Small server rooms and clinics run mixed equipment from one rack: servers and storage on 208 V, and switches, modems and monitors on 120 V. They need a rack-mount online UPS with a step-down transformer, so that one purchase protects both. It sits at the foot of the rack. Staff reach only its front while the rack is live, read its state standing, and change batteries while the load runs on mains. Electricians wire mains and one output permanently at the rear.

We are an enclosure and power-electronics firm. We cut, press, bend, weld, machine and coat metal, and buy castings, extrusions, mouldings, rubber, windings, circuit boards and catalogue parts from outside.

| Subject | Target or limit |
|---|---|
| Volume | 2,000 a year |
| Output | 7 kW or more at 208 V, of which 4 kVA or more can be drawn at 120 V |
| Battery time at 7 kW | 3 minutes or more |
| Plugs to serve | four L6-20, one L6-30, ten 5-15 or 5-20 |
| Rack | EIA-310, 9U free, 450 mm between posts |
| Rails | our adjustable kit: an upturned edge 3 mm thick and 10 mm high along each side, starting 50 mm behind the front posts' faces |
| Depth over all, without plugs | 800 mm |
| Mass installed | 175 kg |
| Heaviest lift into the rack, two people | 55 kg, batteries out |
| Heaviest lift in a battery change, one person | 20 kg |
| Permanent wiring | three conduits: 38 mm hole, 56 mm locknut, 13 mm free behind the wall |
| Push on any outlet | 120 N |
| Cooling | room at 30 °C, air taken in at the front, none blown out there; mean rise 20 K or less with any one fan stopped |
| Protection | IP20 |
| Status | readable standing, 1 m away |

# The design

**What the loads ask for**

I rate the converter at 8 kW, which is 8,000 / 208 = 38 A, and the 120 V side at 5 kVA. Two power modules lose 250 W each. With 60 W for fans and controls, the UPS sheds 560 W; the transformer sheds another 130 W. I design for a 15 K air rise, tighter than the brief. Air carries about 1.2 kJ per m³ and kelvin, so 690 W needs 690 / (1,200 x 15) = 0.038 m³/s, or 38 l/s.

**Two boxes, because of the lift**

One chassis would save a set of walls. But the kit comes to 155 kg, and the batteries that come out are 68 kg of it. That leaves 87 kg to lift against a limit of 55. So I split it: a 6U UPS below and a 2U transformer unit above, joined only by a cord into one of the UPS's own 30 A outlets. The transformer unit weighs 49 kg and the empty UPS about 38 kg.

Both cases are 432 mm wide. The transformer's floor lies 2.2 mm above the UPS, so every screw in the UPS's top has to be countersunk.

Each unit has one pair of cleats on the rails, and ears at the front. The transformer's cleats sit at its centre of mass. The UPS's are near its rear. With 106 kg centred about 368 mm from the rear panel, cleats at 118 and ears at 655, the cleats carry about 280 N each and the four ears about 120 N each.

**Batteries that one person can draw out**

A 48 V battery would need 8,500 / 48 = 177 A. Thirty-two 12 V blocks in series give 384 V and 22 A, which 4 mm leads and small fuses rated for DC can carry. Two modules of 16 blocks would weigh 29 kg in blocks alone, so I use four modules of eight: 14.4 kg of blocks and about 2.6 kg of steel, 17 kg each.

Blocks 90 mm wide make trays of 94 mm, and four bays of 95.4 mm fit side by side under a deck at 138 mm. A tapered nose, 3.5 mm in on each side, finds the bay. At the rear stop the plug mates blind, earth first, in a socket that floats 1 mm. One door with two captive screws holds two modules, behind a pull-off bezel.

Six upright dividers have tabs that pass through floor and deck and are plug-welded there. That ties the two 1.2 mm sheets into one box, which carries the batteries below and the power board above.

**Air that survives a stopped fan**

Giving each heat sink its own fan is simple, but a stopped fan then leaves one 250 W module without air. Instead three 92 mm fans blow into one room under a duct, which the air leaves through the fins of both sinks. Some also leaves past the chokes, through a window in the duct's rear wall, and some slips out round the power board, under that wall. I estimate 14 l/s through each sink with one fan stopped, still to be tested. Each sink has 12 fins, 60 mm high and 200 mm long.

Two 60 mm fans help the air out at the rear. They stand outside the rear panel under a vented hood, which leaves the inside free for boards and wiring. The vents are 6.35 mm squares at a pitch of 7.65, 69% open in a full field.

**Two toroids in two rack units**

The transformer is two 2.5 kVA toroids in parallel, each 260 mm across, 60 mm high and 17.5 kg. Side by side they need 520 mm, more than the 450 between the posts. Staggered, with centres 150 mm apart across and 220 along, they clear each other by 6 mm.

Each is clamped between rubber pads by a steel disc and one M8 bolt. The floor is embossed upward so that the bolt's head stays inside it. The bolt's top ends 4.4 mm under an insulating disc on the cover; a bolt that touched the cover would close a shorted turn through the core. A 3 mm plate spreads the load over the 1.2 mm floor.

**Outlets, and hands that push on them**

The UPS has four L6-20 and two L6-30 outlets, in three groups behind two-pole breakers. The transformer takes one L6-30 and feeds twelve 5-20 outlets through four 15 A protectors.

A thin panel full of holes gives way when a plug is pushed in. Behind each duplex outlet I bring up a finger from the toroid plate, 20 x 3 mm, ending 0.5 mm from the outlet's back. At 120 N its root sees 120 x 22.8 / 30 = 91 MPa. The locking outlets' panel has tongues that reach back to within 0.5 mm of the battery stop.

Permanent wiring ends in a stepped box beside the outlets, with three knockouts and a lid over each terminal block.

**Reading it from above**

The display tilts 10 degrees, bottom edge forward. Rubber washers squeezed at its pivots hold it where it is set.

**Making 2,000 a year**

Cases, covers and panels are 1.2 mm steel, turret-punched and bent at one radius, with threads in extruded collars. Cases, covers, ears and doors are powder-coated; the rear panels, hood, wiring box and most inner pieces are galvanised and need no coat. The welded chassis uses uncoated steel and is painted afterwards. Covers that nest in a painted case get 0.2 mm a side. Paint insulates, so each top cover has an earth stud of its own.

Small pieces are laser-cut. The UPS's ears, the dividers and the breaker guards, at 6,000 to 12,000 a year, justify a compound die. Bezels and display housing are moulded in flame-retardant PC-ABS, which asks for even walls, draft, and a window under each snap hook. Cleats and heat sinks are sawn from extruded aluminium. Breakers, outlets, fans, toroids, blocks, filter and power modules are bought.

**Order of assembly**

The dividers are welded to case, battery stop, deck and front frame, and the whole is coated. Then come battery sockets, power board with sinks, duct, fans and display. The outlet panel and rear panel go on with their parts fitted, and are wired earth first. Hood, wiring box, lids and cover close the UPS; ears, cleats and battery modules follow. In the transformer unit the inrush limiter, plate and toroids are fixed down first, then the front wall, rear panels and cover. The bezels snap on last.

**Check against the brief**

- Volume: the processes suit 2,000 a year; not costed.
- Output: rated 8 kW and 5 kVA; to be tested at full load.
- Battery time: 32 x 12 x 5 = 1,920 Wh, or 15 minutes at 7.45 kW on paper. At so fast a discharge I expect about a third, 5 minutes; to be tested.
- Plugs: met by count, with four L6-20, one free L6-30 and twelve 5-20. The two L6-30 share one 30 A breaker, so with 4 kVA drawn at 120 V the free one has only about 10 A left. It needs a 30 A breaker of its own, unless the buyer, still to be asked, can do with that.
- Rack: met, 354 mm high in 8U of the 9U free, and 446 mm wide over the cleats between posts 450 mm apart.
- Rails: met; the cleats' groove is 3.5 mm wide for the 3 mm edge and 8 mm deep for its 10 mm height, and the ears' legs end 12 mm in front of the edge.
- Depth: met, 727 mm of 800 from the hood to the keys of the tilted display.
- Mass: met, 155 kg of 175.
- Lift into the rack: met, 49 kg of 55 for the heavier unit.
- Lift in a battery change: met, 17 kg of 20.
- Battery change on mains: done wholly from the front; that the load rides through it is to be tested.
- Conduits: met for the two at the input, 60.4 mm apart with 41.8 mm free behind the wall. Missed at the output: a 56 mm locknut there overlaps the hook of the lid above it by up to 4.5 mm, so that hook needs a notch.
- Push on outlets: to be tested. A plug pushes off the finger's centre, so the panel still takes part of it; its bending, with 120 N at up to 21 mm from that centre, has to be worked out first.
- Cooling: all intake is at the front, and no air leaves there while all fans run. A stopped fan has no shutter and lets some air back out, which misses the brief: each front fan needs one under its bezel, with narrow slats that fall shut when the fan stops. The rise with one fan stopped is to be tested with these shutters in place, as they slow the air. Most of the transformer's air leaves through its sides.
- IP20: the vents, at most 6.35 mm across, pass no 12 mm test finger; the whole kit is to be tested with the probe.
- Status: to be tested. Ten degrees helps a standing reader only a little, and the tilt is set with the bezel off. An eye 1.5 m up and 1 m away is still about 42 degrees off square, so the LCD's viewing angle must be checked against that, and the display made to tilt further if it falls short.

Two weak spots stay open. The modules are in series, so while one is out the other three give no backup; the buyer has yet to say whether the load may run so. Changing a front fan means taking off the bezel and the top cover, and with 2.2 mm above that cover the UPS has to come out of the rack first. Staff reach only the front, so these fans must be mounted to come out through the front frame.

**Modules and units that can still drop**

A module has no out-stop, so the second hand must be under it before it leaves the bay. Each bay needs a catch that stops the module while the bay still carries it, and that only a hand releases.

With one pair of cleats to a unit, someone must hold the front until the ears are bolted. Each unit needs a second pair, with its centre of mass between the two, and the transformer's side vents must move clear of the rear one; the loads on cleats and ears then have to be worked out anew.

The model that follows has neither of these yet, nor the fan shutters and the notch in the lid's hook. All four hold up its release: the first two guard people, the others are owed to the brief. The two weak spots and the free L6-30's breaker must be settled before then too.

design.py (build123d, millimetres) builds the pieces and their assembly, and ends with product, the parts list, where each made piece names the folder of its shop programs. Its other words: bodies: what moves as one, the first standing still; joins: how the copies of a body hold; joints: a tree, each at 0 in the pose drawn; stops: copies that meet at the end of a range; cables: drawn only; order: each copy with the way it comes from, and how far; show: about six seconds of the product at work; stands: false if it is held, hung or bolted down; mounted: what a wall, door or bench holds; limbs: a latch, tab or flap that bends as part of its piece; yearly: how many are made in a year; spec: the ratings, loads, sizes and flows of such a product; tools: tool points with their payload. Part 1 of 3:

FILE: design.py
"""Rack-mount 8 kVA online UPS (6U) under its 5 kVA step-down transformer (2U). The rear faces -y."""

import math
from itertools import pairwise

from build123d import *


# Sheet metal: the usual gauge, bent at a radius of one thickness
# Edges that a hand meets are broken 0.2: small pieces are tumbled, large blanks are brushed before bending; drawn square
T = 1.2
BEND = 2 * T  # outside radius
COLLAR_H = 1.2  # extruded and tapped collars
SINK_D, SINK_HOLE = 7.2, 5.5  # countersink for an undercut M4 head
CLINCH_HOLE = 5.4  # for self-clinching M4 parts
STUD_L = 15  # an earth stud takes up to six rings and its nut
UNC6 = 3.5  # the 6-32 thread of NEMA outlets
CLEAR = {3: 3.4, UNC6: 3.8, 4: 4.5, 5: 5.5}
PITCH = {3: 0.5, UNC6: 25.4 / 32, 4: 0.7, 5: 0.8, 8: 1.25, 11: 1}
FLANGE = 18
FIT = 0.2  # room for paint on each side of a flange that nests in a case

# Cases
HALF = 216
INNER = HALF - T
NEST = INNER - FIT
FLAT = INNER - BEND  # half width of an inner panel between its bends
FRONT = 655
UPS_H, DECK, STEP = 264, 138, 23  # the battery section, under the deck, is STEP shorter
TX_Y, TX_TOP = 89, 352
SPARE_HOLES = [(59, 73), (59, 90), (153, 89), (153, 105), (299, 15), (324, 123), (360, 123)]  # in the sides, for other fittings

# Rack, EIA-310
U, PANEL_W, RACK_HOLES, U_GAP = 44.45, 482.6, 465.1, 1.8
EAR_T, EAR_LEG, EAR_SLOT = 2, 40, (10, 6.6)
LOW_Z, MID_Z, TOP_Z = (n * U - U_GAP / 2 for n in (1.5, 4.5, 7))  # middles of the three bezels
TX_LOW = TOP_Z - U + 0.4  # the transformer's floor lies within its own 2U
EAR_SLOTS = {3: (28.575, 44.45), 2: (6.35, 38.1)}
EAR_HOLES = {3: (-40, 0, 40), 2: (-18, 18)}
EAR_HOLE_Y = 22
CLEAT_L, CLEAT_H, CLEAT_T, CLEAT_PITCH, CLEAT_SINK = 62, 68, 7, 36, 11.2

# Bezels
BEZEL_D, BEZEL_WALL, RIM_W, FACE_W, FACE_INSET = 22, 2.4, 430, 404, 4
MESH_X, MESH_Y, MESH_RIB = 4.75, 5.1, 1.6  # half pitches of the diamonds
MESH_COLUMNS, MESH_ROWS = 82, {3: 22, 2: 13}
LATCH_X, LATCH_W, LATCH_ROOT, BARB = 207, 14, 14, 0.8
LATCH_DRAFT = 4  # the mould's halves shut on each other along a latch's sides
LATCHES = {3: (-42, 42), 2: (0,)}
PEG_D, PEG_X, PEG_Y = 4, 205.5, {3: -56, 2: -33.5}  # two pegs locate each bezel
PEG_HOLE, PEG_SLOT = PEG_D + 0.6, PEG_D + 3  # one stands in a hole, the other in a slot that takes up the shrinkage
GATE_W, GATE_H = 12, 1.5  # a flat under the rim, on which the gate is cut off

# Display
DISPLAY_X, DISPLAY_W, DISPLAY_H, DISPLAY_D, DISPLAY_WALL = -160, 69, 67, 17.5, 2
DISPLAY_OUT = BEZEL_D + 0.5
PIVOT_Y, PIVOT_Z, STOP_ARM, TILT = 27, -8.2, 30, 10
PAD_X, CHEEK_X, CHEEK_T = 34.9, 36.9, 2  # the friction washers stand between them
WASHER_D, WASHER_T = 10, 2.5  # squeezed by a fifth at the pivots, by a tenth on the stop screw
LCD_W, LCD_H, LCD_Y, LCD_T = 54.5, 27, 2, 5
KEY_W, KEY_H = 22, 4.6
KEY_TRAVEL, PILL_D, PILL_T = 1, 3, 0.2
MAT_Z, MAT_T, WEB_RUN, WEB_RISE, WEB_W = -DISPLAY_WALL - LCD_T, 1, 0.9, 1.3, 0.4  # each key snaps on a conical web
KEYS = [(0, 27.2), *[(x, y) for y in (-19.5, -27.2) for x in (-16, 16)]]
MAT_POSTS = [(-17, 27.2), (17, 27.2), (-30, -23.4), (30, -23.4), (0, -18.5)]  # the housing presses the mat on its board by them
DISPLAY_BOSSES = [(-24, 26), (24, 26), (0, -24)]
DISPLAY_BOARD, PCB_T, CABLE_HOLE = (62, 63), 1.6, 14
GLOW = [(-30, -1.5), (8, -1.5), (8, -3), (-30, -8)]  # wedge of the status light in the side wall

# Rear panel. Vent maps: # a square, [ ] ^ _ its left, right, upper or lower half
VENT, VENT_PITCH, VENT_TOP = 6.35, 7.65, 251.2
VENT_FIELDS = {
    -179.9: ["", *["]#####"] * 4, *[" #####["] * 3, *["]######"] * 2, "]#####[", "]###^^["],
    5.3: ["#######[]" + "#" * 17, "#######[]" + "#" * 18, *["#" * 27] * 2, *["   " + "#" * 24] * 4,
          "   ^^__[]" + "#" * 18, "     ##[]" + "#" * 18, "     ^^  " + "#" * 17, *[" " * 12 + "#" * 14] * 2],
}
HOOD_X, HOOD_W, HOOD_D, HOOD_TOP, HOOD_KNEE, HOOD_LOW, HOOD_Z = -54.5, 137, 38, 218, 143, 121, 181
HOOD_SLOPE, HOOD_FAN_X, LEAD_HOLE = 29, 36, (20, 8)  # the fans' leads pass between them
SLOT_X, SLOT_Z, SLOT_COVER, SLOT_PITCH = -70, 238.8, (118, 37), 114.6
CARD_W, CARD_H, CARD_L = 102, 28, 120  # accessory card's bay
CAGE_FLANGE, CAGE_HOLE = 15, 5  # each flange takes a spot weld above and below the slot cover's collar
GUIDE_L, GUIDE_PITCH, GUIDE_PEG = 100, 76, 3  # its card guides
PORT_X = -192.6  # the control board's face, on which the ports stand
PORTS = {"network": (235.9, 14, 16), "console": (221.5, 3, 8), "usb a": (212, 14, 6), "usb b": (199.4, 11, 12),
         "universal": (183.5, 13.6, 15.8), "serial": (167.6, 13.6, 15.8)}  # z, height over the board, width
RESET, OVERLAY_T = (-196.9, 250.1), 0.5
EPO, EPO_EAR = (-183, 150), 13.4
PORT_COVER, BATTERY_COVER = (-146, 163), (50.2, 169.6)  # their screws
PORT_LIP, BATTERY_LIPS = 18.2, (-34, 35)
BATTERY_PORT, BATTERY_PORT_PITCH = (55, 155), 44
FILTER, FILTER_POSTS = (62.5, 185.8), [(0, 0), (-30.5, 0), (0, 61.5)]
FILTER_SIZE, FILTER_MIDDLE, FILTER_STAND = (105, 85, 57), (4.5, 30.7), 20

# Outlet panel and wiring box
OUTLET_HALF, OUTLET_TOP = 211.5, 136.5
LOCK_FACE, LOCK_PITCH = 39.7, 60  # NEMA L6-20R and L6-30R
LOCKING = [(-138, 96.2, 0), (-78.8, 88.8, 90), (-149.8, 37.8, 90), (-91, 31.1, 0), (-19.8, 91, 35), (6, 37.8, 90)]  # x, z, angle of the strap
BREAKER_PITCH, BREAKER_BOSS, BREAKER_D, HANDLE_PIVOT, THROW = 42.2, 5.6, 37, -3, 60
POLE_PITCH, BREAKER_TAB = 19.2, 9.5  # two poles side by side, with their tabs at the back
GUARD_H, GUARD_WING = 50, 14
BOX_Y = -20
BOX_X = (16, 37, 88, 198, HALF)  # steps of the outline
BOX_Z = (T, 15, 66, 124, DECK)
KNOCKOUT_D, KNOCKOUTS = 38, [(123.1, 107.6), (183.5, 107.6), (67.3, 45.9)]
SLIT, TIE_W, TIE_L, LOCKNUT_ROOM = 1.3, 1.4, 3, (56, 13)
HOOK = 7  # each lid's tongue reaches in and down behind its window's edge
INPUT_LID = dict(screw=(153.5, 82.5), w=118, top=-3, low=-68, tab=(20, 10, 7.5), lip=(-56.5, 39.5))
OUTPUT_LID = dict(screw=(52, 117.4), w=57, top=-2.6, low=-39.8, tab=(12.5, 6.8, 5), lip=(-26, 26))
TERMINAL_W, TERMINAL_PITCH, POLE = 42, 52, 13

# Battery bays
BLOCK_W, BLOCK_L, BLOCK_H, BLOCK_PITCH, BLOCK_TAB = 90, 70, 101, 70.8, 107
TRAY_W, TRAY_H, TRAY_SIDE, TRAY_Y = 94, 127, 75, 82
NOSE, LEAD_IN = 14, 3.5  # the sides start behind a nose that finds the bay
TRAY_L = FRONT - TRAY_Y - 1
BAY_W, POST = TRAY_W + 1.4, 8
BAY_X = [s * (POST + BAY_W / 2 + k * (BAY_W + T)) for s, k in ((1, 1), (1, 0), (-1, 0), (-1, 1))]
DIVIDER_X = [s * (POST - T / 2 + k * (BAY_W + T)) for s in (-1, 1) for k in range(3)]
DIVIDER_TABS, TAB_L = (130, 330, 480, 620), 20
BUMP_H = 3
STOP_Y = TRAY_Y - BUMP_H
PLUG_W, PLUG_H, PLUG_Z, PLUG_POLE, FLOAT = 28, 12, 117.5, 8, 1
PULL_W, PULL_Z, PULL_OUT, PULL_LIP, LID_Z = 50, 116, 19.5, 16, 114
FOAM = (20, 510, 27)  # under the lid, it presses the blocks down
LID_POINTS = [(x, LID_Z) for x in (-36, 36)]
CELL_FUSE = (16, 60, 16)
DOOR_T, DOOR_FLANGE, DOOR_Z, DOOR_H, DOOR_HOLES = 2, 14, 52, 88, [(0, 22), (204.3, 0)]
FERRULE_H = 2.5
GROMMET, GROMMETS = (70, 20), [(-60, 48), (158, 48)]

# Power section
FAN_X, FAN_Z = (-62, 42, 146), 200
BIG_FAN, SMALL_FAN = (92, 38, 82.5), (60, 25, 50)  # frame, depth, hole pitch
POWER_BOARD, POWER_AT, POWER_T, STANDOFF = (400, 500), (0, 335), 2, 10
AXIS = FAN_X[1]  # of the converter
EDGE_HOLES = [(x, -244) for x in (-63, 78, 193)] + [(-192, y) for y in (-244, -130, 55, 240)]  # in the low-voltage margin
LIVE_HOLES = [(x, -163) for x in (-113, -13, 96)] + [(x, y) for x in (-112, AXIS, 193) for y in (-45, 55, 145, 240)]
POWER_HOLES = EDGE_HOLES + LIVE_HOLES
MODULE, MODULE_HOLES, MODULES, FILM_T = (62, 122, 17), (48, 110), [(AXIS + x, 145) for x in (100, -100)], 0.2
SINK_L, SINK_BASE, FIN_H, FIN_T, FIN_PITCH, FINS = 200, 8, 60, 2, 8, 12
SINK_Z = DECK + STANDOFF + POWER_T + MODULE[2] + FILM_T
DUCT_Y, DUCT_Z, DUCT_LOW, DUCT_HOLE = (377, 555), SINK_Z + SINK_BASE + FIN_H + 2, DECK + STANDOFF + POWER_T + 5, 20
LINE_CHOKES, BATTERY_CHOKES = [(AXIS + x, y) for x in (28, -28) for y in (108, 182)], [(170, 3), (124, 3)]
CHOKES = LINE_CHOKES + BATTERY_CHOKES
CHOKE_LEAD, CHOKE_LEADS = 2.2, [(x, y) for x in (-12, 12) for y in (-2.7, 2.7)]
RELAY_X = {"group 1": -138, "group 2": -88, "group 3": -38, "out": 12, "inverter": 50, "static": 78, "bypass": 106, "rectifier": 134, "in": 172}
OUTPUTS = list(RELAY_X)[:4]
LUGS = {**{name: [(RELAY_X[name] + x, -182) for x in (-12, 12)] for name in OUTPUTS},
        "in": [(RELAY_X["in"] + x, -124) for x in (-14, 14)], "battery": [(x, -100) for x in (122, 147, 172)]}
CONTROL_BOARD, CONTROL_AT, CONTROL_HOLES = (140, 98), (72.7, 207), [(x, z) for x in (-64, 40) for z in (-42, 42)]
CONTROL_POST = 20
JACK_ROOM = 11.2
PORT_DEPTHS = {"network": 21, "console": 7, "usb a": 19, "usb b": 16, "universal": 21, "serial": 21}
POWER_HEADERS = {"coils": (35, -244), "link": (-192, -185)}
CONTROL_HEADERS = {"coils": (-64, -13), "link": (-64, 14), **{f"fan {k}": (-56, 14.5 * k - 43.5) for k in range(1, 6)},
                   "modules": (-48, 8), "card": (-48, 21.5), "display": (-36, -42), "probe": (-21, -42), "packs": (-10, -42), "off": (2, -42)}

# Transformer unit
TX_MID = 310.7
DUPLEX_X, DUPLEX_FACE, DUPLEX_PITCH = (-183.8, -144.1, -87.5, -47.8, -4, 52.8), (33.7, 28.6), 38.9  # NEMA 5-20R
TX_SPLIT, JOGGLE = 120, 6.5
CORD_D, BUSH_D, BUSH = 16, 27, (143.3, 309.2)
TOROID_D, TOROID_BORE, TOROID_H, TOROIDS = 260, 70, 60, [(-75, 290), (75, 510)]
DISC_D, DISC_T, PAD_T, PAD_BORE = 150, 3, 2, 36
BED_T, BED_HALF, BED_Y, BED_FLANGE, FINGER_W = 3, 211, (150, FRONT - 10), (22, 18), 20  # the toroids' plate
DUPLEX_D = 22
TX_FAN_X, TX_FAN_Z = (-100, 168), 316
LIMITER_SIZE, LIMITER_PITCH = (44, 40, 16), 30
PAD_GAP = 0.85 * PAD_T  # the pads as squeezed
SEAT_H = BED_T + PAD_GAP
PAD_TOP = SEAT_H + TOROID_H


# Places. A place's z axis points out of the sheet, toward the head of its screw.
def rear(points, y=0):
    return [Location((x, y, z), (90, 0, 0)) for x, z in points]


def front(points, y=FRONT):
    return [Location((x, y, z), (90, 180, 0)) for x, z in points]


def sides(points, x=HALF):
    return [Plane((s * x, y, z), (0, s, 0), (s, 0, 0)).location for s in (-1, 1) for y, z in points]


def top(points, z=0):
    return [Pos(x, y, z) for x, y in points]


def on(places, points=((0, 0),), z=0):
    return [place * Pos(x, y, z) for place in places for x, y in points]


def flipped(places):
    return [place * Rot(180, 0, 0) for place in places]


def pair(x, y=0):
    return [(-x, -y), (x, y)]


def corners(w, h):
    return [(x * w / 2, y * h / 2) for x in (-1, 1) for y in (-1, 1)]


def grid(nx, ny, px, py):
    return [((i - (nx - 1) / 2) * px, (j - (ny - 1) / 2) * py) for i in range(nx) for j in range(ny)]


LOCKS = rear([(x, z) for x, z, _ in LOCKING], STEP + T)
BREAKERS = rear([(-202.1, 98.5), (-202.1, 41.2), (-45.3, 31)], STEP + T) + rear([(87.8, TX_MID)], TX_Y + T)
DUPLEXES = rear([(x, TX_MID) for x in DUPLEX_X], TX_Y + T)
PROTECTORS = rear([(x, TX_MID + z) for x in (-116, 24.6) for z in (-19.5, 19.5)], TX_Y + T)
LIMITER = flipped(top([(135, 125)], TX_LOW + T))
TERMINALS = rear([(148, 45)], STEP) + rear([(53, 96)], STEP - T)
FANS = front([(x, FAN_Z) for x in FAN_X], FRONT - T - BIG_FAN[1])
HOOD_FANS = rear([(HOOD_X + x, HOOD_Z) for x in (-HOOD_FAN_X, HOOD_FAN_X)])
TX_FANS = front([(x, TX_FAN_Z) for x in TX_FAN_X], FRONT - T - SMALL_FAN[1])
HOOD_GROMMET = rear([(HOOD_X, HOOD_Z)], T)[0] * Rot(0, 0, 90)
DUCT_GROMMET = rear([(-185, 200)], DUCT_Y[0] + T)[0]
CLEATS = sides([(118, 41), (402, TX_MID)])
TRAYS = top([(x, TRAY_Y) for x in BAY_X], T)
SOCKETS = front([(x, T + PLUG_Z) for x in BAY_X], STOP_Y)
DOORS = [Pos(0, FRONT, DOOR_Z) * Rot(0, turn, 0) for turn in (0, 180)]
BEZELS = front([(0, z) for z in (LOW_Z, MID_Z, TOP_Z)])
POWER = Pos(*POWER_AT, DECK + STANDOFF)
CONTROL = sides([CONTROL_AT], -PORT_X - PCB_T)[0]
DISPLAY = front([(DISPLAY_X, MID_Z)], FRONT + DISPLAY_OUT)[0]
PIVOT_HOLES = sides([(PIVOT_Y, PIVOT_Z)], CHEEK_X + CHEEK_T) + sides([(PIVOT_Y - STOP_ARM, PIVOT_Z)], CHEEK_X + CHEEK_T)[1:]
CARD_SOCKET = rear([(SLOT_X, SLOT_Z)], CARD_L)
CARD_GUIDES = sides([(8 + GUIDE_L / 2, 0)], CARD_W / 2)
EARTHS = {  # a stud in each of these sheets
    "Outlet panel-1": rear([(115, 105)], STEP)[0], "Case-1": flipped(top([(170, 55)]))[0], "Rear panel-1": sides([(11, 200)], INNER)[1], "Cover-1": sides([(45, UPS_H - 11)], NEST)[1],
    "Transformer tray-1": flipped(top([(170, 125)], TX_LOW))[0], "Transformer cover-1": sides([(130, TX_TOP - 11)], NEST)[1], "Transformer wall-1": Pos(-190, FRONT - 60, TX_TOP - T),
    **{f"Battery lid-{k}": tray * Pos(-25, 30, TRAY_H) for k, tray in enumerate(TRAYS, 1)}}
TOROID_SEATS = top(TOROIDS, TX_LOW + T)

STOP_SCREWS = sides([(STOP_Y + 9, 25), (STOP_Y + 9, 115)])
DECK_SCREWS = sides([(y, DECK + 10) for y in (60, 165, 295, 590)])
DUCT_SCREWS = sides([(y, DUCT_Z - 11) for y in (DUCT_Y[0] + 20, DUCT_Y[1] - 20)])
REAR_SCREWS = sides([(11, 168), (11, 230)])
FRAME_SCREWS = sides([(FRONT - 11, 130)])
COVER_SIDE_SCREWS = sides([(y, UPS_H - 10) for y in (85, 285, 500)])
COVER_FRONT_SCREWS = top([(x, FRONT - 10) for x in (-200, -120, 120, 200)], UPS_H)
COVER_REAR_SCREWS = top([(x, 10) for x in (-150, 150)], UPS_H)
BATTERY_PORT_SCREWS = on(rear([BATTERY_PORT]), pair(BATTERY_PORT_PITCH / 2))
LID_HOLES = rear(LID_POINTS) + front(LID_POINTS, TRAY_L)
LID_SCREWS = [tray * hole for tray in TRAYS for hole in LID_HOLES]
TX_WALL_SCREWS = sides([(FRONT - 11, TOP_Z)])
TX_SIDE_SCREWS = sides([(y, TX_TOP - 10) for y in (108, 500)])
TX_FRONT_SCREWS = top([(x, FRONT - 80) for x in (-87, 87)], TX_TOP)
TX_REAR_SCREWS = top([(x, TX_Y + 10) for x in (-87, 87)], TX_TOP)
EAR_SCREWS = sides([(FRONT - EAR_HOLE_Y, z + k) for z in (LOW_Z, MID_Z) for k in EAR_HOLES[3]], HALF + EAR_T)
TX_EAR_SCREWS = sides([(FRONT - EAR_HOLE_Y, TOP_Z + k) for k in EAR_HOLES[2]], HALF + EAR_T)
OUTLET_PANEL_SCREWS = rear([(x, z) for x in (-205.5, 205.5) for z in (8.5, 131)], STEP)
BOX_TOP_SCREWS = rear([(118, 146.8), (194.7, 146.8)], -T)
BOX_TAB_SCREWS = rear([(78, 8.5), (78, 131)], STEP - T)
BOX_LID_SCREWS = rear([INPUT_LID["screw"], OUTPUT_LID["screw"]], BOX_Y - T)
HOOD_SCREWS = on(rear([(HOOD_X, BATTERY_COVER[1])], -T), pair(75.5))
BLANK_SCREWS = rear([PORT_COVER, BATTERY_COVER], -T)
BRACKET_SCREWS = rear([(-208.3, 250.3), (-208.3, 154.7), (-180.2, 206)])
EPO_SCREW = on(rear([EPO]), [(EPO_EAR, 1.4)])
POWER_SCREWS = on([POWER], POWER_HOLES, POWER_T)
GROUND_SCREWS = rear([(206.6, 173.8), (206.6, 156)])
TX_PANEL_SCREWS = rear([(-209, 343.3), (-209, 288.6), (-25.9, 275.4)], TX_Y)
CORD_PLATE_SCREWS = rear([(209, 343.3), (191, 275.4)], TX_Y)
CORD_LAP_SCREWS = rear([(109.8, 343.3), (109.8, 275.4)], TX_Y - T)
LOCK_SCREWS = [place * Rot(0, 0, angle) * Pos(x, 0, T) for place, (_, _, angle) in zip(LOCKS, LOCKING) for x in (-LOCK_PITCH / 2, LOCK_PITCH / 2)]
BREAKER_SCREWS = on(BREAKERS, pair(0, BREAKER_PITCH / 2), 2 * T)
DUPLEX_SCREWS = on(DUPLEXES, z=T)
POLE_SCREWS = on(on(BREAKERS[3:], [(POLE_PITCH, 0)]), pair(0, BREAKER_PITCH / 2), T)
LIMITER_SCREWS = on(LIMITER, pair(LIMITER_PITCH / 2), T)
SLOT_SCREWS = on(rear([(SLOT_X, SLOT_Z)], -T), pair(SLOT_PITCH / 2))
FILTER_SCREWS = on(rear([FILTER]), FILTER_POSTS)
TERMINAL_SCREWS = on(TERMINALS, pair(TERMINAL_PITCH / 2), 3)
CARD_SCREWS = flipped(on(CARD_SOCKET, pair(30), -T))
CONTROL_SCREWS = on([CONTROL], CONTROL_HOLES, PCB_T)
DISPLAY_FOOT = [(-20, -15), (20, 15)]
DISPLAY_SCREWS = on([DISPLAY], DISPLAY_FOOT, CHEEK_T - DISPLAY_OUT)
PIVOT_SCREWS = [DISPLAY * hole for hole in PIVOT_HOLES]
BOSS_SCREWS = flipped(on([DISPLAY], DISPLAY_BOSSES, -DISPLAY_WALL - LCD_T - PCB_T))
FAN_SCREWS = on(FANS, corners(BIG_FAN[2], BIG_FAN[2]), BIG_FAN[1] + T)
TX_FAN_SCREWS = on(TX_FANS, pair(SMALL_FAN[2] / 2, SMALL_FAN[2] / 2), SMALL_FAN[1] + T)
HOOD_FAN_SCREWS = on(HOOD_FANS, pair(SMALL_FAN[2] / 2, SMALL_FAN[2] / 2), SMALL_FAN[1])
MODULE_SCREWS = flipped(on(on([POWER], MODULES), corners(*MODULE_HOLES)))
TOROID_BOLTS = flipped(on(TOROID_SEATS, z=SEAT_H - T))

CLEAT_SCREWS = on(CLEATS, pair(CLEAT_PITCH / 2), CLEAT_T)
DOOR_SCREWS = [door * hole for door in DOORS for hole in front(DOOR_HOLES, DOOR_T + FERRULE_H)]


# Features. Each works on the part that is being built; "under" is the depth of the sheet below the places.
def section_plane(axis, at):
    return {"x": Plane.YZ.offset(at), "y": Plane.XZ.offset(-at), "z": Plane.XY.offset(at)}[axis]


def plate(axis, points, start, end, mode=Mode.ADD, radius=0):
    """A polygon in the two other coordinates, extruded along the axis from start to end."""
    with BuildSketch(section_plane(axis, start)) as outline:
        with BuildLine():
            Polyline(points, close=True)
        make_face()
        if radius:
            fillet(outline.vertices(), radius)
    extrude(outline.sketch, end - start, dir=[axis == a for a in "xyz"], mode=mode)


def fold(axis, points, start, end, t=T):
    """A bent strip along the axis. The points follow one face of the sheet, with the metal on their left."""
    points = [Vector(p) for p in points]
    lefts = [Vector(0, 0, 1).cross(b - a).normalized() for a, b in pairwise(points)]
    with BuildSketch(section_plane(axis, start)) as section:
        with BuildLine():
            for depth in (0, t):
                here = points[0] + lefts[0] * depth
                for corner, (a, b) in zip(points[1:], pairwise(lefts)):
                    reach = 2 * t if a.cross(b).Z > 0 else -t
                    centre = corner + (a + b) * reach / (1 + a.dot(b))
                    Line(here, centre + a * (depth - reach))
                    here = ThreePointArc(*[centre + n * (depth - reach) for n in (a, (a + b).normalized(), b)]) @ 1
                Line(here, points[-1] + lefts[-1] * depth)
            for end_point, left in ((points[0], lefts[0]), (points[-1], lefts[-1])):
                Line(end_point, end_point + left * t)
        make_face()
    extrude(section.sketch, end - start, dir=[axis == a for a in "xyz"])


def block(x, y, z, mode=Mode.ADD):
    """A box between two values of each coordinate."""
    with Locations((sum(x) / 2, sum(y) / 2, sum(z) / 2)):
        Box(abs(x[1] - x[0]), abs(y[1] - y[0]), abs(z[1] - z[0]), mode=mode)


def posts(places, d, start, end, mode=Mode.ADD):
    with Locations(*on(places, z=(start + end) / 2)):
        Cylinder(d / 2, abs(end - start), mode=mode)


def pads(places, w, h, start, end, r=0, mode=Mode.ADD, taper=0):
    with BuildSketch(*on(places, z=start)) as outline:
        if not r:
            Rectangle(w, h)
        elif 2 * r < min(w, h):
            RectangleRounded(w, h, r)
        else:
            SlotOverall(max(w, h), min(w, h), rotation=90 * (h > w))
    extrude(outline.sketch, end - start, taper=taper, mode=mode)


def holes(places, d, under=0, t=T):
    posts(places, d, -under, -under - t, Mode.SUBTRACT)


def windows(places, w, h, under=0, t=T, r=0):
    pads(places, w, h, -under, -under - t, r, Mode.SUBTRACT)


def collars(places, d, under=T):
    posts(places, d + T, -under, -under - T - COLLAR_H)
    holes(places, d, under, T + COLLAR_H)


def countersinks(places):
    with Locations(*places):
        CounterSinkHole(SINK_HOLE / 2, SINK_D / 2, T, 90)


def knockouts(places, d):
    """Discs that are slit all round, and hang on three ties."""
    with BuildSketch(*places) as slits:
        Circle(d / 2)
        with PolarLocations(d / 2, 3, 30):
            Rectangle(2 * TIE_L, TIE_W + 2 * SLIT)
        with PolarLocations(d / 2, 3, 30):
            Rectangle(2 * TIE_L + 2, TIE_W, mode=Mode.SUBTRACT)
        Circle(d / 2 - SLIT, mode=Mode.SUBTRACT)
    extrude(slits.sketch, -T, mode=Mode.SUBTRACT)


def embosses(places, d, h):
    for z, mode in ((0, Mode.ADD), (-T, Mode.SUBTRACT)):
        with Locations(*on(places, z=z + h / 2)):
            Cone(d / 2 + h, d / 2, h, mode=mode)


def marks(places, w, h):
    windows(places, w, h, t=0.2)


def mirrored(points, s):
    return [(s * x, y) for x, y in points][::s]


ORIGIN, ON_BASE = [Location()], (Align.CENTER, Align.CENTER, Align.MIN)


def bezel_seat(z, units):
    windows(front([(s * (LATCH_X - 1.8), z + k) for s in (-1, 1) for k in LATCHES[units]]), 3.8, LATCH_W + 0.6)
    holes(front([(-PEG_X, z + PEG_Y[units])]), PEG_HOLE)
    windows(front([(PEG_X, z + PEG_Y[units])]), PEG_SLOT, PEG_HOLE, r=PEG_HOLE / 2)


def fan_seat(fans, screws, size, depth, _):
    count = round(size / VENT_PITCH)
    windows(on(fans, [p for p in grid(count, count, VENT_PITCH, VENT_PITCH) if math.hypot(*p) < size / 2 - 3], depth + T), VENT, VENT)
    holes(screws, 5.8)


def stud_hole(sheet):
    holes([EARTHS[sheet]], 5)


# UPS chassis. These pieces share the case's origin: the floor, under the middle of the rear panel.
def make_case():
    lip = STEP + T
    with BuildPart() as case:
        fold("y", [(-HALF, UPS_H), (-HALF, 0), (HALF, 0), (HALF, UPS_H)], lip + BEND, FRONT)
        for s in (-1, 1):
            block((s * INNER, s * HALF), (0, lip + BEND), (DECK, UPS_H))
            fold("z", mirrored([(200, lip), (HALF, lip), (HALF, lip + 10)], s), 3.6, DECK - BEND)
            block((s * 199, s * 211.7), (lip, lip + T), (14.5, 125), Mode.SUBTRACT)  # room for the breakers
        countersinks(STOP_SCREWS + DECK_SCREWS + DUCT_SCREWS + REAR_SCREWS + FRAME_SCREWS + COVER_SIDE_SCREWS)
        holes(EAR_SCREWS, CLEAR[4], EAR_T)
        holes(sides(SPARE_HOLES), CLEAR[4])
        collars(OUTLET_PANEL_SCREWS, 4)
        collars(on(CLEATS[::2], pair(CLEAT_PITCH / 2)), 5, 0)
        stud_hole("Case-1")
        windows(top([(x, y) for x in DIVIDER_X for y in DIVIDER_TABS], T), T + 0.3, TAB_L + 0.3)
    return case.part


def make_divider():
    with BuildPart() as divider:
        block((-T / 2, T / 2), (STOP_Y, FRONT - T), (T, DECK))
        for y in DIVIDER_TABS:
            block((-T / 2, T / 2), (y - TAB_L / 2, y + TAB_L / 2), (0.1, DECK + T))
    return divider.part


def make_battery_stop():
    y = STOP_Y - T
    bumps = front([(x, 40) for x in BAY_X], STOP_Y)
    with BuildPart() as stop:
        fold("z", [(-INNER, y + FLANGE), (-INNER, y), (INNER, y), (INNER, y + FLANGE)], 3.6, DECK - 3)
        block((-FLAT, FLAT), (y, STOP_Y), (T, DECK))
        embosses(bumps, 16, BUMP_H)
        windows(SOCKETS, PLUG_W + 6, PLUG_H + 6)
        collars(STOP_SCREWS, 4)
    return stop.part


def make_deck():
    with BuildPart() as deck:
        fold("y", [(-INNER, DECK + FLANGE), (-INNER, DECK), (INNER, DECK), (INNER, DECK + FLANGE)], 24, FRONT - 36)
        block((-FLAT, FLAT), (T, FRONT - T), (DECK, DECK + T))
        collars(DECK_SCREWS, 4)
        holes(POWER_SCREWS, 7.1, POWER_T + STANDOFF - T)
        windows(top(GROMMETS, DECK + T), *GROMMET, r=GROMMET[1] / 2)
        windows(top([(x, y) for x in DIVIDER_X for y in DIVIDER_TABS], DECK + T), T + 0.3, TAB_L + 0.3)
    return deck.part


def make_front_frame():
    with BuildPart() as frame:
        fold("z", [(INNER, FRONT - 32), (INNER, FRONT), (-INNER, FRONT), (-INNER, FRONT - 32)], 3.6, UPS_H - FLANGE - 0.5)
        fold("x", [(FRONT, DECK), (FRONT, UPS_H - T), (FRONT - FLANGE, UPS_H - T)], -FLAT, FLAT)
        for s in (-1, 1):
            block((s * POST, s * (POST + 2 * BAY_W + T)), (FRONT - T, FRONT), (0, TRAY_H + 2.5), Mode.SUBTRACT)
        block((-POST, POST), (FRONT - T, FRONT), (T, 10))
        collars(FRAME_SCREWS + COVER_FRONT_SCREWS, 4)
        collars(DOOR_SCREWS, 4, DOOR_T + FERRULE_H)
        collars(EAR_SCREWS, 4, EAR_T + T)
        collars(DISPLAY_SCREWS, 3, CHEEK_T)
        holes(front([(DISPLAY_X, MID_Z)]), CABLE_HOLE)
        for z in (LOW_Z, MID_Z):
            bezel_seat(z, 3)
        fan_seat(FANS, FAN_SCREWS, *BIG_FAN)
    return frame.part


def make_air_duct():  # all three fans fill the room under it, and the air leaves through the fins
    (near, far), half = DUCT_Y, NEST - BEND
    with BuildPart() as duct:
        fold("x", [(far - 10, DUCT_Z - T), (far, DUCT_Z - T), (far, UPS_H - T - 0.5)], -half, half)
        fold("x", [(far - 10, DUCT_Z), (near, DUCT_Z), (near, DUCT_LOW)], -half, half)
        fold("y", [(NEST, DUCT_Z - FLANGE), (NEST, DUCT_Z), (-NEST, DUCT_Z), (-NEST, DUCT_Z - FLANGE)], near + 2 * BEND, far - 2 * BEND)
        collars(DUCT_SCREWS, 4, T + FIT)
        windows(rear([(POWER_AT[0] + x, SINK_Z + SINK_BASE + FIN_H / 2 - 2) for x, _ in MODULES], near), FIN_PITCH * (FINS - 1), FIN_H - 4)
        windows(rear([(AXIS, SINK_Z + 20)], near), 40, 30)  # for the chokes
        holes([DUCT_GROMMET], DUCT_HOLE, -T)
    return duct.part


def lid_of_case(name, z, y, side_screws, top_screws):
    with BuildPart() as cover:
        fold("y", [(NEST, z - FLANGE), (NEST, z), (-NEST, z), (-NEST, z - FLANGE)], y + 4, FRONT)
        block((BEND - NEST, NEST - BEND), (y, y + 4), (z - T, z))
        collars(side_screws, 4, T + FIT)
        countersinks(top_screws)
        stud_hole(name)
    return cover.part


def make_cover():
    return lid_of_case("Cover-1", UPS_H, 0, COVER_SIDE_SCREWS, COVER_FRONT_SCREWS + COVER_REAR_SCREWS)


def make_rear_panel():
    half = (VENT - 3) / 2
    marks = {"[": (-half, 0, 3, VENT), "]": (half, 0, 3, VENT), "^": (0, half, VENT, 3), "_": (0, -half, VENT, 3), "#": (0, 0, VENT, VENT)}
    with BuildPart() as panel:
        fold("z", [(-INNER, 20), (-INNER, 0), (INNER, 0), (INNER, 20)], DECK, UPS_H - FLANGE - 0.5)
        fold("x", [(FLANGE, UPS_H - T), (0, UPS_H - T), (0, DECK)], -FLAT, FLAT)
        collars(REAR_SCREWS + COVER_REAR_SCREWS + HOOD_SCREWS + BLANK_SCREWS + BOX_TOP_SCREWS, 4)
        collars(GROUND_SCREWS, 4, 0)
        collars(HOOD_FAN_SCREWS, 4, SMALL_FAN[1])
        collars(SLOT_SCREWS, 3)
        countersinks(BATTERY_PORT_SCREWS)
        holes(BRACKET_SCREWS + EPO_SCREW + rear([RESET]), CLEAR[4])
        holes(FILTER_SCREWS, CLEAR[3])
        holes(rear([(60.8, 170)]), CLINCH_HOLE)
        stud_hole("Rear panel-1")
        holes(HOOD_FANS, SMALL_FAN[0] - 3)
        windows([HOOD_GROMMET], *LEAD_HOLE, -T, r=LEAD_HOLE[1] / 2)
        windows(rear([(PORT_X - 7, 202)]), 15, 85)
        windows(rear([EPO]), 17.8, 12.5)
        windows(rear([(SLOT_X, SLOT_Z)]), CARD_W, CARD_H)
        windows(rear([(PORT_COVER[0], 151.5)]), 2 * PORT_LIP + 1, 9)
        windows(rear([BATTERY_PORT]), 30, 12)
        windows(rear([(BATTERY_COVER[0] + x - math.copysign(0.8, x), 151) for x in BATTERY_LIPS]), 2, 8)
        windows(rear([(47.4, 192.3)]), 8, 1.7)
        for mark, (dx, dz, w, h) in marks.items():
            windows(rear([(x + i * VENT_PITCH + dx, VENT_TOP - j * VENT_PITCH + dz) for x, rows in VENT_FIELDS.items()
                          for j, row in enumerate(rows) for i, c in enumerate(row) if c == mark]), w, h)
    return panel.part


def make_hood():
    x, y, back = HOOD_W / 2, -HOOD_D, STEP - 3
    with BuildPart() as hood:
        fold("x", [(0, HOOD_TOP), (y, HOOD_TOP), (y, HOOD_KNEE), (y + HOOD_SLOPE, HOOD_LOW), (back, HOOD_LOW)], BEND - x, x - BEND)
        fold("z", [(-x, -BEND), (-x, y), (x, y), (x, -BEND)], HOOD_KNEE + 1.5, HOOD_TOP - BEND)
        for s in (-1, 1):
            plate("x", [(y + BEND, HOOD_TOP), (y + BEND, HOOD_KNEE - 1.8), (y + HOOD_SLOPE, HOOD_LOW), (back, HOOD_LOW), (back, DECK - 1), (-BEND, DECK - 1), (-BEND, HOOD_TOP)], s * (x - T), s * x)
            fold("z", mirrored([(x, -10), (x, -T), (x + 8, -T)], s), 163.5, 211)
            block((s * (x + 7), s * (x + 11.5)), (-T, 0), (163.5, 176))
        holes([Pos(X=-HOOD_X) * screw for screw in HOOD_SCREWS], CLEAR[4])
        windows(on(rear([(0, HOOD_Z)], y), grid(17, 8, VENT_PITCH, VENT_PITCH)), VENT, VENT)
    return hood.part


def make_slot_cover():
    with BuildPart() as cover:
        pads(ORIGIN, *SLOT_COVER, 0, T)
        chamfer(cover.edges().filter_by(Axis.Z), 1.5)
        holes(top(corners(110, 29.6), T), 3)
        windows(top(pair(SLOT_PITCH / 2 + 2), T), CLEAR[3] + 4, CLEAR[3], r=CLEAR[3] / 2)
        windows(top(pair(49.5), T), 2, 21)  # for cable ties
    return cover.part


def make_card_cage():
    x, z = CARD_W / 2 + T, CARD_H / 2
    with BuildPart() as cage:
        fold("y", [(-x, z), (-x, -z - T), (x, -z - T), (x, z)], T + BEND, CARD_L - T)
        fold("x", [(CARD_L - 10, -z - T), (CARD_L + T, -z - T), (CARD_L + T, z)], BEND - x, x - BEND)
        for s in (-1, 1):
            fold("z", mirrored([(x + CAGE_FLANGE, BEND), (x, BEND), (x, 12)], s), BEND - z, z + 3)
        holes(front(pair(SLOT_PITCH / 2), BEND), CAGE_HOLE)
        holes(on(CARD_GUIDES, pair(GUIDE_PITCH / 2), T), GUIDE_PEG)
        holes(front(pair(30), CARD_L + T), CLEAR[3])
        windows(front([(0, 0)], CARD_L + T), 40, 6)
    return cage.part


def blank(outline, lips, low, high):
    """A cover round its screw, with a lip at each end that enters the panel."""
    with BuildPart() as cover:
        plate("y", outline, 0, T)
        fold("z", [(lips[0], 7), (lips[0], 0), (lips[1], 0), (lips[1], 7)], low, high)
        holes(rear([(0, 0)]), CLEAR[4])
    return cover.part


def make_port_cover():
    x = PORT_LIP - BEND
    side = [(6, 4.2), (7.6, 2.6), (7.6, -0.3), (PORT_LIP - 1.5, -0.3), (PORT_LIP, -1.8), (PORT_LIP, -6.4), (x, -6.4), (x, -18.5), (x - 1.3, -19.8), (11.6, -19.8), (10.3, -18.5), (10.3, -16.8)]
    return blank(side + mirrored(side, -1), (-PORT_LIP, PORT_LIP), -15.7, -7.9)


def make_battery_cover():
    a, b = BATTERY_LIPS
    outline = [(-3.7, 5), (3.7, 5), (5.2, 3.5), (5.2, -5.3), (b - 1.5, -5.3), (b, -6.8), (b, -13.5), (b - BEND, -13.5), (b - BEND, -23), (-17, -23), (-18.4, -24.4),
               (a + BEND, -24.4), (a + BEND, -13.5), (a, -13.5), (a, -8.7), (a + 1.5, -7.2), (-25, -7.2), (-23.1, -5.3), (-5.2, -5.3), (-5.2, 3.5)]
    with BuildPart() as cover:
        add(blank(outline, BATTERY_LIPS, -22.3, -15.3))
        marks(rear([(9, -8.5)]), 15, 3)
    return cover.part


def make_port_overlay():
    with BuildPart() as overlay:
        plate("y", [(-210, 158.9), (-210, 245.7), (-203.4, 245.7), (-203.4, 254), (-184.5, 254), (-184.5, 158.9)], -OVERLAY_T, 0, radius=2)
        for z, h, w in PORTS.values():
            windows(rear([(PORT_X - h / 2, z)], -OVERLAY_T), h + 0.3, w + 0.3)
        windows(rear([(PORT_X - 6.8, 160)], -OVERLAY_T), 13.9, 4)
        holes(rear([RESET], -OVERLAY_T), 4)
    return overlay.part


def make_control_bracket():
    x = PORT_X + PCB_T + CONTROL_POST
    with BuildPart() as bracket:
        fold("z", [(-189.5, T), (x, T), (x, CONTROL_AT[0] + CONTROL_BOARD[0] / 2 + 1)], 160, 256)
        plate("y", [(-189.5, 256), (-212.3, 256), (-212.3, 150), (-203.5, 150), (-203.5, 159), (-207.6, 159), (-207.6, 245), (-189.5, 245)], T, 2 * T)
        collars(BRACKET_SCREWS, 4)
        holes(rear([RESET]), CLEAR[4], T)
        holes(CONTROL_SCREWS, 4.2, PCB_T + CONTROL_POST - T)
    return bracket.part

def make_outlet_panel():
    ear = [(197, 3.6), (199.4, 3.6), (199.4, 2.5), (OUTLET_HALF - 4, 2.5), (OUTLET_HALF, 6.5), (OUTLET_HALF, OUTLET_TOP - 4), (OUTLET_HALF - 4, OUTLET_TOP),
           (199.4, OUTLET_TOP), (199.4, OUTLET_TOP - BEND), (197, OUTLET_TOP - BEND)]
    with BuildPart() as panel:
        for a, b in ((-197, 68), (88, 197)):
            fold("x", [(STEP + 10, OUTLET_TOP), (STEP, OUTLET_TOP), (STEP, T), (STEP + 10, T)], a, b)
        plate("y", [(68, 3.6), (68 + BEND, 3.6), (73, T), (83, T), (88 - BEND, 3.6), (88, 3.6), (88, OUTLET_TOP - BEND), (88 - BEND, OUTLET_TOP - BEND),
                    (83, OUTLET_TOP), (73, OUTLET_TOP), (68 + BEND, OUTLET_TOP - BEND), (68, OUTLET_TOP - BEND)], STEP, STEP + T)
        for s in (-1, 1):
            plate("y", mirrored(ear, s), STEP, STEP + T)
        for x in ((-150, -110), (10, 50)):  # tongues that lean on the battery stop when a plug is pushed in
            for z in (T, OUTLET_TOP - T):
                block(x, (STEP + 10, STOP_Y - T - 0.5), (z, z + T))
        holes(OUTLET_PANEL_SCREWS, CLEAR[4])
        holes(on(LOCKS, z=T), LOCK_FACE + 1)
        holes(LOCK_SCREWS, CLEAR[UNC6])
        holes(BREAKER_SCREWS[:6], CLEAR[3], T)
        holes(on(BREAKERS[:3], [(0, BREAKER_BOSS)], T), 15)
        stud_hole("Outlet panel-1")
        collars(BOX_TAB_SCREWS, 4)
        for terminal, under in zip(TERMINALS, (0, T)):
            windows([terminal], TERMINAL_W + 0.6, 14.6, under)
            collars(on([terminal], pair(TERMINAL_PITCH / 2)), 3, under)
    return panel.part


def make_box_liner():  # parts input from output, and shuts the steps of the wiring box
    x, z, face = BOX_X[2], BOX_Z[2], BOX_Y + T + 1
    with BuildPart() as liner:
        fold("z", [(x + T, face), (x + T, STEP), (19, STEP)], z + BEND, 120)
        fold("x", [(face, z), (STEP, z), (STEP, z + 10)], 19, BOX_X[1])
        block((x, x + T), (face, STEP - BEND), (4, DECK - 3))
        block((x, x + T), (face, BOX_Y + T + LOCKNUT_ROOM[1]), [KNOCKOUTS[2][1] + s * LOCKNUT_ROOM[0] / 2 for s in (-1, 1)], Mode.SUBTRACT)  # for the conduit's locknut
        windows(TERMINALS[1:], TERMINAL_W + 0.6, 14.6)
        holes(TERMINAL_SCREWS[2:], CLEAR[3], 3)
    return liner.part


def make_wiring_box():
    (x0, x1, x2, x3, x4), (z0, z1, z2, z3, z4), y, b = BOX_X, BOX_Z, BOX_Y, BEND
    tab, gap = STEP - T, x2 - BEND
    face = [(x0 + b, z2), (x1 + b, z2), (x1 + b, z1 + b), (x2, z1 + b), (x2, z0 + b), (x3 - b, z0 + b), (x3 - b, z1 + b), (x4 - b, z1 + b), (x4 - b, z4 - b), (x2, z4 - b), (x2, z3 - b), (x0 + b, z3 - b)]
    with BuildPart() as box:
        plate("y", face, y, y + T)
        fold("x", [(-b, z4), (y, z4), (y, z3)], x2, x4 - b)
        fold("x", [(-T, 152.4), (-T, z4), (-10, z4)], 103.7, 200.5)
        fold("x", [(y, z2), (y, z0), (STEP, z0)], x2, x3 - b)
        fold("y", [(x3 - 10, z0), (x3, z0), (x3, z1 - 0.5)], y + b + 0.5, STEP)
        fold("z", [(x3, y), (x4, y), (x4, STEP)], z1 + b, z4 - b)
        fold("y", [(x3 - T, z1), (x4, z1), (x4, z1 + 10)], y + b + 0.5, STEP)
        fold("x", [(STEP - b, z3), (y, z3), (y, z2)], x0 + b, gap)
        fold("x", [(tab, 135.5), (tab, z3), (10, z3)], 70, gap)
        fold("z", [(x0, STEP), (x0, y), (x1, y)], z2, z3 - b)
        fold("z", [(x1, STEP), (x1, y), (x2, y)], z1 + b, z2 - BEND)
        fold("x", [(y, z2), (y, z1), (STEP - b, z1)], x1 + b, gap)
        fold("x", [(10, z1), (tab, z1), (tab, 4)], 70, gap)
        holes(BOX_TOP_SCREWS + BOX_TAB_SCREWS, CLEAR[4])
        collars(BOX_LID_SCREWS, 4)
        for lid in (INPUT_LID, OUTPUT_LID):
            (x, z), (a, c) = lid["screw"], lid["lip"]
            block((x + a - 0.3, x + c + 0.3), (y, y + T), (z + lid["low"] - T - b - 0.3, z - 7.5), Mode.SUBTRACT)
        knockouts(rear(KNOCKOUTS, y), KNOCKOUT_D)
    return box.part


def box_lid(screw, w, top, low, tab, lip):
    foot, crown, rise = tab
    side = [(crown, rise), (foot, top), (w / 2, top), (w / 2, low)]
    with BuildPart() as lid:
        plate("y", side + mirrored(side, -1), 0, T, radius=2)
        fold("x", [(0, low + 10), (0, low - T), (HOOK, low - T - HOOK)], *lip)
        holes(rear([(0, 0)]), CLEAR[4])
    return lid.part


def make_input_lid():
    return box_lid(**INPUT_LID)


def make_output_lid():
    return box_lid(**OUTPUT_LID)


def guard(w, square):
    with BuildPart() as part:
        fold("y", [(-w / 2, GUARD_WING), (-w / 2, 0), (w / 2, 0), (w / 2, GUARD_WING)], -GUARD_H / 2, GUARD_H / 2)
        with BuildSketch(Plane.YZ):
            with BuildLine():
                ThreePointArc((-GUARD_H / 2, 7), (0, GUARD_WING - 0.5), (GUARD_H / 2, 7))
                Polyline((GUARD_H / 2, 7), (GUARD_H / 2, 0), (-GUARD_H / 2, 0), (-GUARD_H / 2, 7))
            make_face()
        extrude(amount=w, both=True, mode=Mode.INTERSECT)
        holes(top(pair(0, BREAKER_PITCH / 2), T), CLEAR[3])
        windows(top([(0, BREAKER_BOSS)], T), 17, 17) if square else holes(top([(0, BREAKER_BOSS)], T), 15)
    return part.part


def make_breaker_guard():
    return guard(24, False)


def make_input_guard():
    return guard(28, True)


# Battery modules
def make_battery_tray():
    x, end, pull = TRAY_W / 2, TRAY_L, PULL_W / 2
    with BuildPart() as tray:
        fold("y", [(-x, TRAY_SIDE), (-x, 0), (x, 0), (x, TRAY_SIDE)], NOSE, end - BEND)
        fold("x", [(0, TRAY_H), (0, 0), (end, 0), (end, TRAY_H)], BEND - x, x - BEND)
        block((-pull - BEND, pull + BEND), (end - T, end), (PULL_Z - BEND, TRAY_H), Mode.SUBTRACT)
        fold("x", [(end, PULL_Z - 10), (end, PULL_Z - T), (end + PULL_OUT - T, PULL_Z - T), (end + PULL_OUT - T, PULL_Z - PULL_LIP)], -pull, pull)  # pull tab
        countersinks(LID_HOLES)
        windows(rear([(0, PLUG_Z)]), PLUG_W, PLUG_H)
    return tray.part


def make_battery_lid():
    x, end, low = TRAY_W / 2, TRAY_L - T, LID_Z - 6.5
    with BuildPart() as lid:
        fold("y", [(x, TRAY_SIDE), (x, TRAY_H), (-x, TRAY_H), (-x, TRAY_SIDE)], NOSE, end - BEND)
        block((BEND - x, x - BEND), (T + BEND, NOSE), (TRAY_H - T, TRAY_H))
        for s in (-1, 1):
            fold("z", mirrored([(x - LEAD_IN, 3), (x, NOSE - 4), (x, NOSE + 6)], s), T + BLOCK_H + 2, TRAY_H - 2 * BEND)
        fold("x", [(end, low), (end, TRAY_H), (end - 10, TRAY_H)], BEND - x, x - BEND)
        for ends in ((BEND - x, -22), (22, x - BEND)):
            fold("x", [(12, TRAY_H), (T, TRAY_H), (T, low)], *ends)
        collars(LID_HOLES, 4)
        holes([TRAYS[0].inverse() * EARTHS["Battery lid-1"]], 5)
    return lid.part


def make_battery_door():
    z = DOOR_H / 2
    with BuildPart() as door:
        fold("x", [(DOOR_FLANGE, z), (0, z), (0, -z), (DOOR_FLANGE, -z)], 7, 201, DOOR_T)
        for x, at in DOOR_HOLES:
            block((x - 6, x + 8) if x < 7 else (x - 8, x + 5), (0, DOOR_T), (at - 14, at + 14))
        holes(front(DOOR_HOLES, DOOR_T), CLINCH_HOLE, t=DOOR_T)
    return door.part


# Transformer unit. Its chassis pieces share the UPS case's origin.
def make_transformer_tray():
    lip = TX_Y + T
    with BuildPart() as tray:
        fold("y", [(-HALF, TX_TOP), (-HALF, TX_LOW), (HALF, TX_LOW), (HALF, TX_TOP)], lip + BEND, FRONT)
        for s in (-1, 1):
            fold("z", mirrored([(201.5, lip), (HALF, lip), (HALF, lip + 10)], s), TX_LOW + 3.6, TX_TOP - BEND)
        for screw in (TX_PANEL_SCREWS[2], CORD_PLATE_SCREWS[1]):
            fold("x", [(lip, TX_LOW + 14), (lip, TX_LOW), (lip + 10, TX_LOW)], screw.position.X - 4, screw.position.X + 4)
        collars(TX_PANEL_SCREWS + CORD_PLATE_SCREWS, 4)
        collars(on(CLEATS[1::2], pair(CLEAT_PITCH / 2)), 5, 0)
        countersinks(TX_WALL_SCREWS + TX_SIDE_SCREWS + LIMITER_SCREWS)
        holes(TX_EAR_SCREWS, CLEAR[4], EAR_T)
        holes(on(rear(pair(206), lip), [(0, 307.4), (0, 322.8)]), 3.6)
        embosses(TOROID_SEATS, 24, SEAT_H)  # room for the bolt's head
        holes(TOROID_SEATS, 9, -SEAT_H)
        stud_hole("Transformer tray-1")
        windows(on(sides([(242, 305)]), grid(8, 8, 30, 7.5)), 26, 4, r=2)
    return tray.part


def make_transformer_cover():
    return lid_of_case("Transformer cover-1", TX_TOP, TX_Y, TX_SIDE_SCREWS, TX_FRONT_SCREWS + TX_REAR_SCREWS)


def make_transformer_wall():
    with BuildPart() as wall:
        fold("z", [(NEST, FRONT - 32), (NEST, FRONT), (-NEST, FRONT), (-NEST, FRONT - 32)], TX_LOW + 3.4, TX_TOP - FLANGE - 0.5)
        fold("x", [(FRONT, TX_LOW + T), (FRONT, TX_TOP - T), (FRONT - 90, TX_TOP - T)], BEND - NEST, NEST - BEND)
        collars(TX_FRONT_SCREWS, 4)
        collars(TX_WALL_SCREWS, 4, T + FIT)
        collars(TX_EAR_SCREWS, 4, EAR_T + T + FIT)
        stud_hole("Transformer wall-1")
        bezel_seat(TOP_Z, 2)
        fan_seat(TX_FANS, TX_FAN_SCREWS, *SMALL_FAN)
    return wall.part


def duplex_faces(places, play, start, end, mode):
    d, h = DUPLEX_FACE
    with BuildSketch(*on(places, pair(0, DUPLEX_PITCH / 2), start)) as faces:
        Circle(d / 2 + play)
        Rectangle(d + 2, h + 2 * play, mode=Mode.INTERSECT)
    extrude(faces.sketch, end - start, mode=mode)


def make_transformer_panel():
    vents = [(x + 6.3 * k, 272.8) for x, count in ((-197.6, 26), (-11.8, 18)) for k in range(count)]
    with BuildPart() as panel:
        block((-HALF, TX_SPLIT), (TX_Y, TX_Y + T), (TX_LOW + 0.3, TX_TOP - T - BEND))
        fold("x", [(TX_Y + FLANGE, TX_TOP - T), (TX_Y, TX_TOP - T), (TX_Y, TX_MID)], -200, 100)
        for ends in ((-HALF, -200 - BEND), (100 + BEND, TX_SPLIT)):
            block(ends, (TX_Y, TX_Y + T), (TX_MID, TX_TOP - T - 0.3))
        duplex_faces(DUPLEXES, 0.25, 0, T, Mode.SUBTRACT)
        holes(DUPLEX_SCREWS, CLEAR[UNC6])
        holes(POLE_SCREWS, CLEAR[3])
        holes(BREAKER_SCREWS[6:], CLEAR[3], T)
        holes(on(BREAKERS[3:], [(0, BREAKER_BOSS)], T), 15)
        holes(on(PROTECTORS, z=T), 11.3)
        holes(TX_PANEL_SCREWS + rear(vents, TX_Y), CLEAR[4])
        holes(rear([(-206, 307.4), (-206, 322.8)], TX_Y), 3.6)
        collars(CORD_LAP_SCREWS + TX_REAR_SCREWS, 4)
    return panel.part


def make_cord_plate():
    lap, x = TX_Y - T, TX_SPLIT + 1
    with BuildPart() as part:
        fold("z", [(102.4, lap), (x, lap), (x + JOGGLE, TX_Y), (HALF, TX_Y)], TX_LOW + 0.3, TX_TOP - T - 0.3)
        block((100, 116), (lap, TX_Y), (282, 336.5), Mode.SUBTRACT)
        holes(CORD_PLATE_SCREWS + CORD_LAP_SCREWS, CLEAR[4])
        holes(rear([(206, 307.4), (206, 322.8)], TX_Y), 6.5)
        holes(rear([BUSH], TX_Y), BUSH_D + 0.2)
    return part.part


def make_toroid_plate():  # stiffens the floor; its fingers back the outlets against a plug's push
    (near, far), z = BED_Y, TX_LOW + T
    rim, back = z + BED_FLANGE[0], TX_Y + T + DUPLEX_D + 0.5
    with BuildPart() as bed:
        fold("x", [(near, rim), (near, z), (far, z), (far, z + BED_FLANGE[1])], -BED_HALF, BED_HALF, BED_T)
        for x in DUPLEX_X:
            fold("x", [(back, TX_MID), (near, TX_MID), (near, rim)], x - FINGER_W / 2, x + FINGER_W / 2, BED_T)
        holes(TOROID_SEATS, PAD_BORE, -BED_T, BED_T)
    return bed.part


def disc(t, bore):
    with BuildPart() as part:
        posts(ORIGIN, DISC_D, 0, t)
        holes(ORIGIN, bore, -t, t)
    return part.part


def make_clamp_disc():
    return disc(DISC_T, 9)


def make_toroid_pad():
    return disc(PAD_T, PAD_BORE)
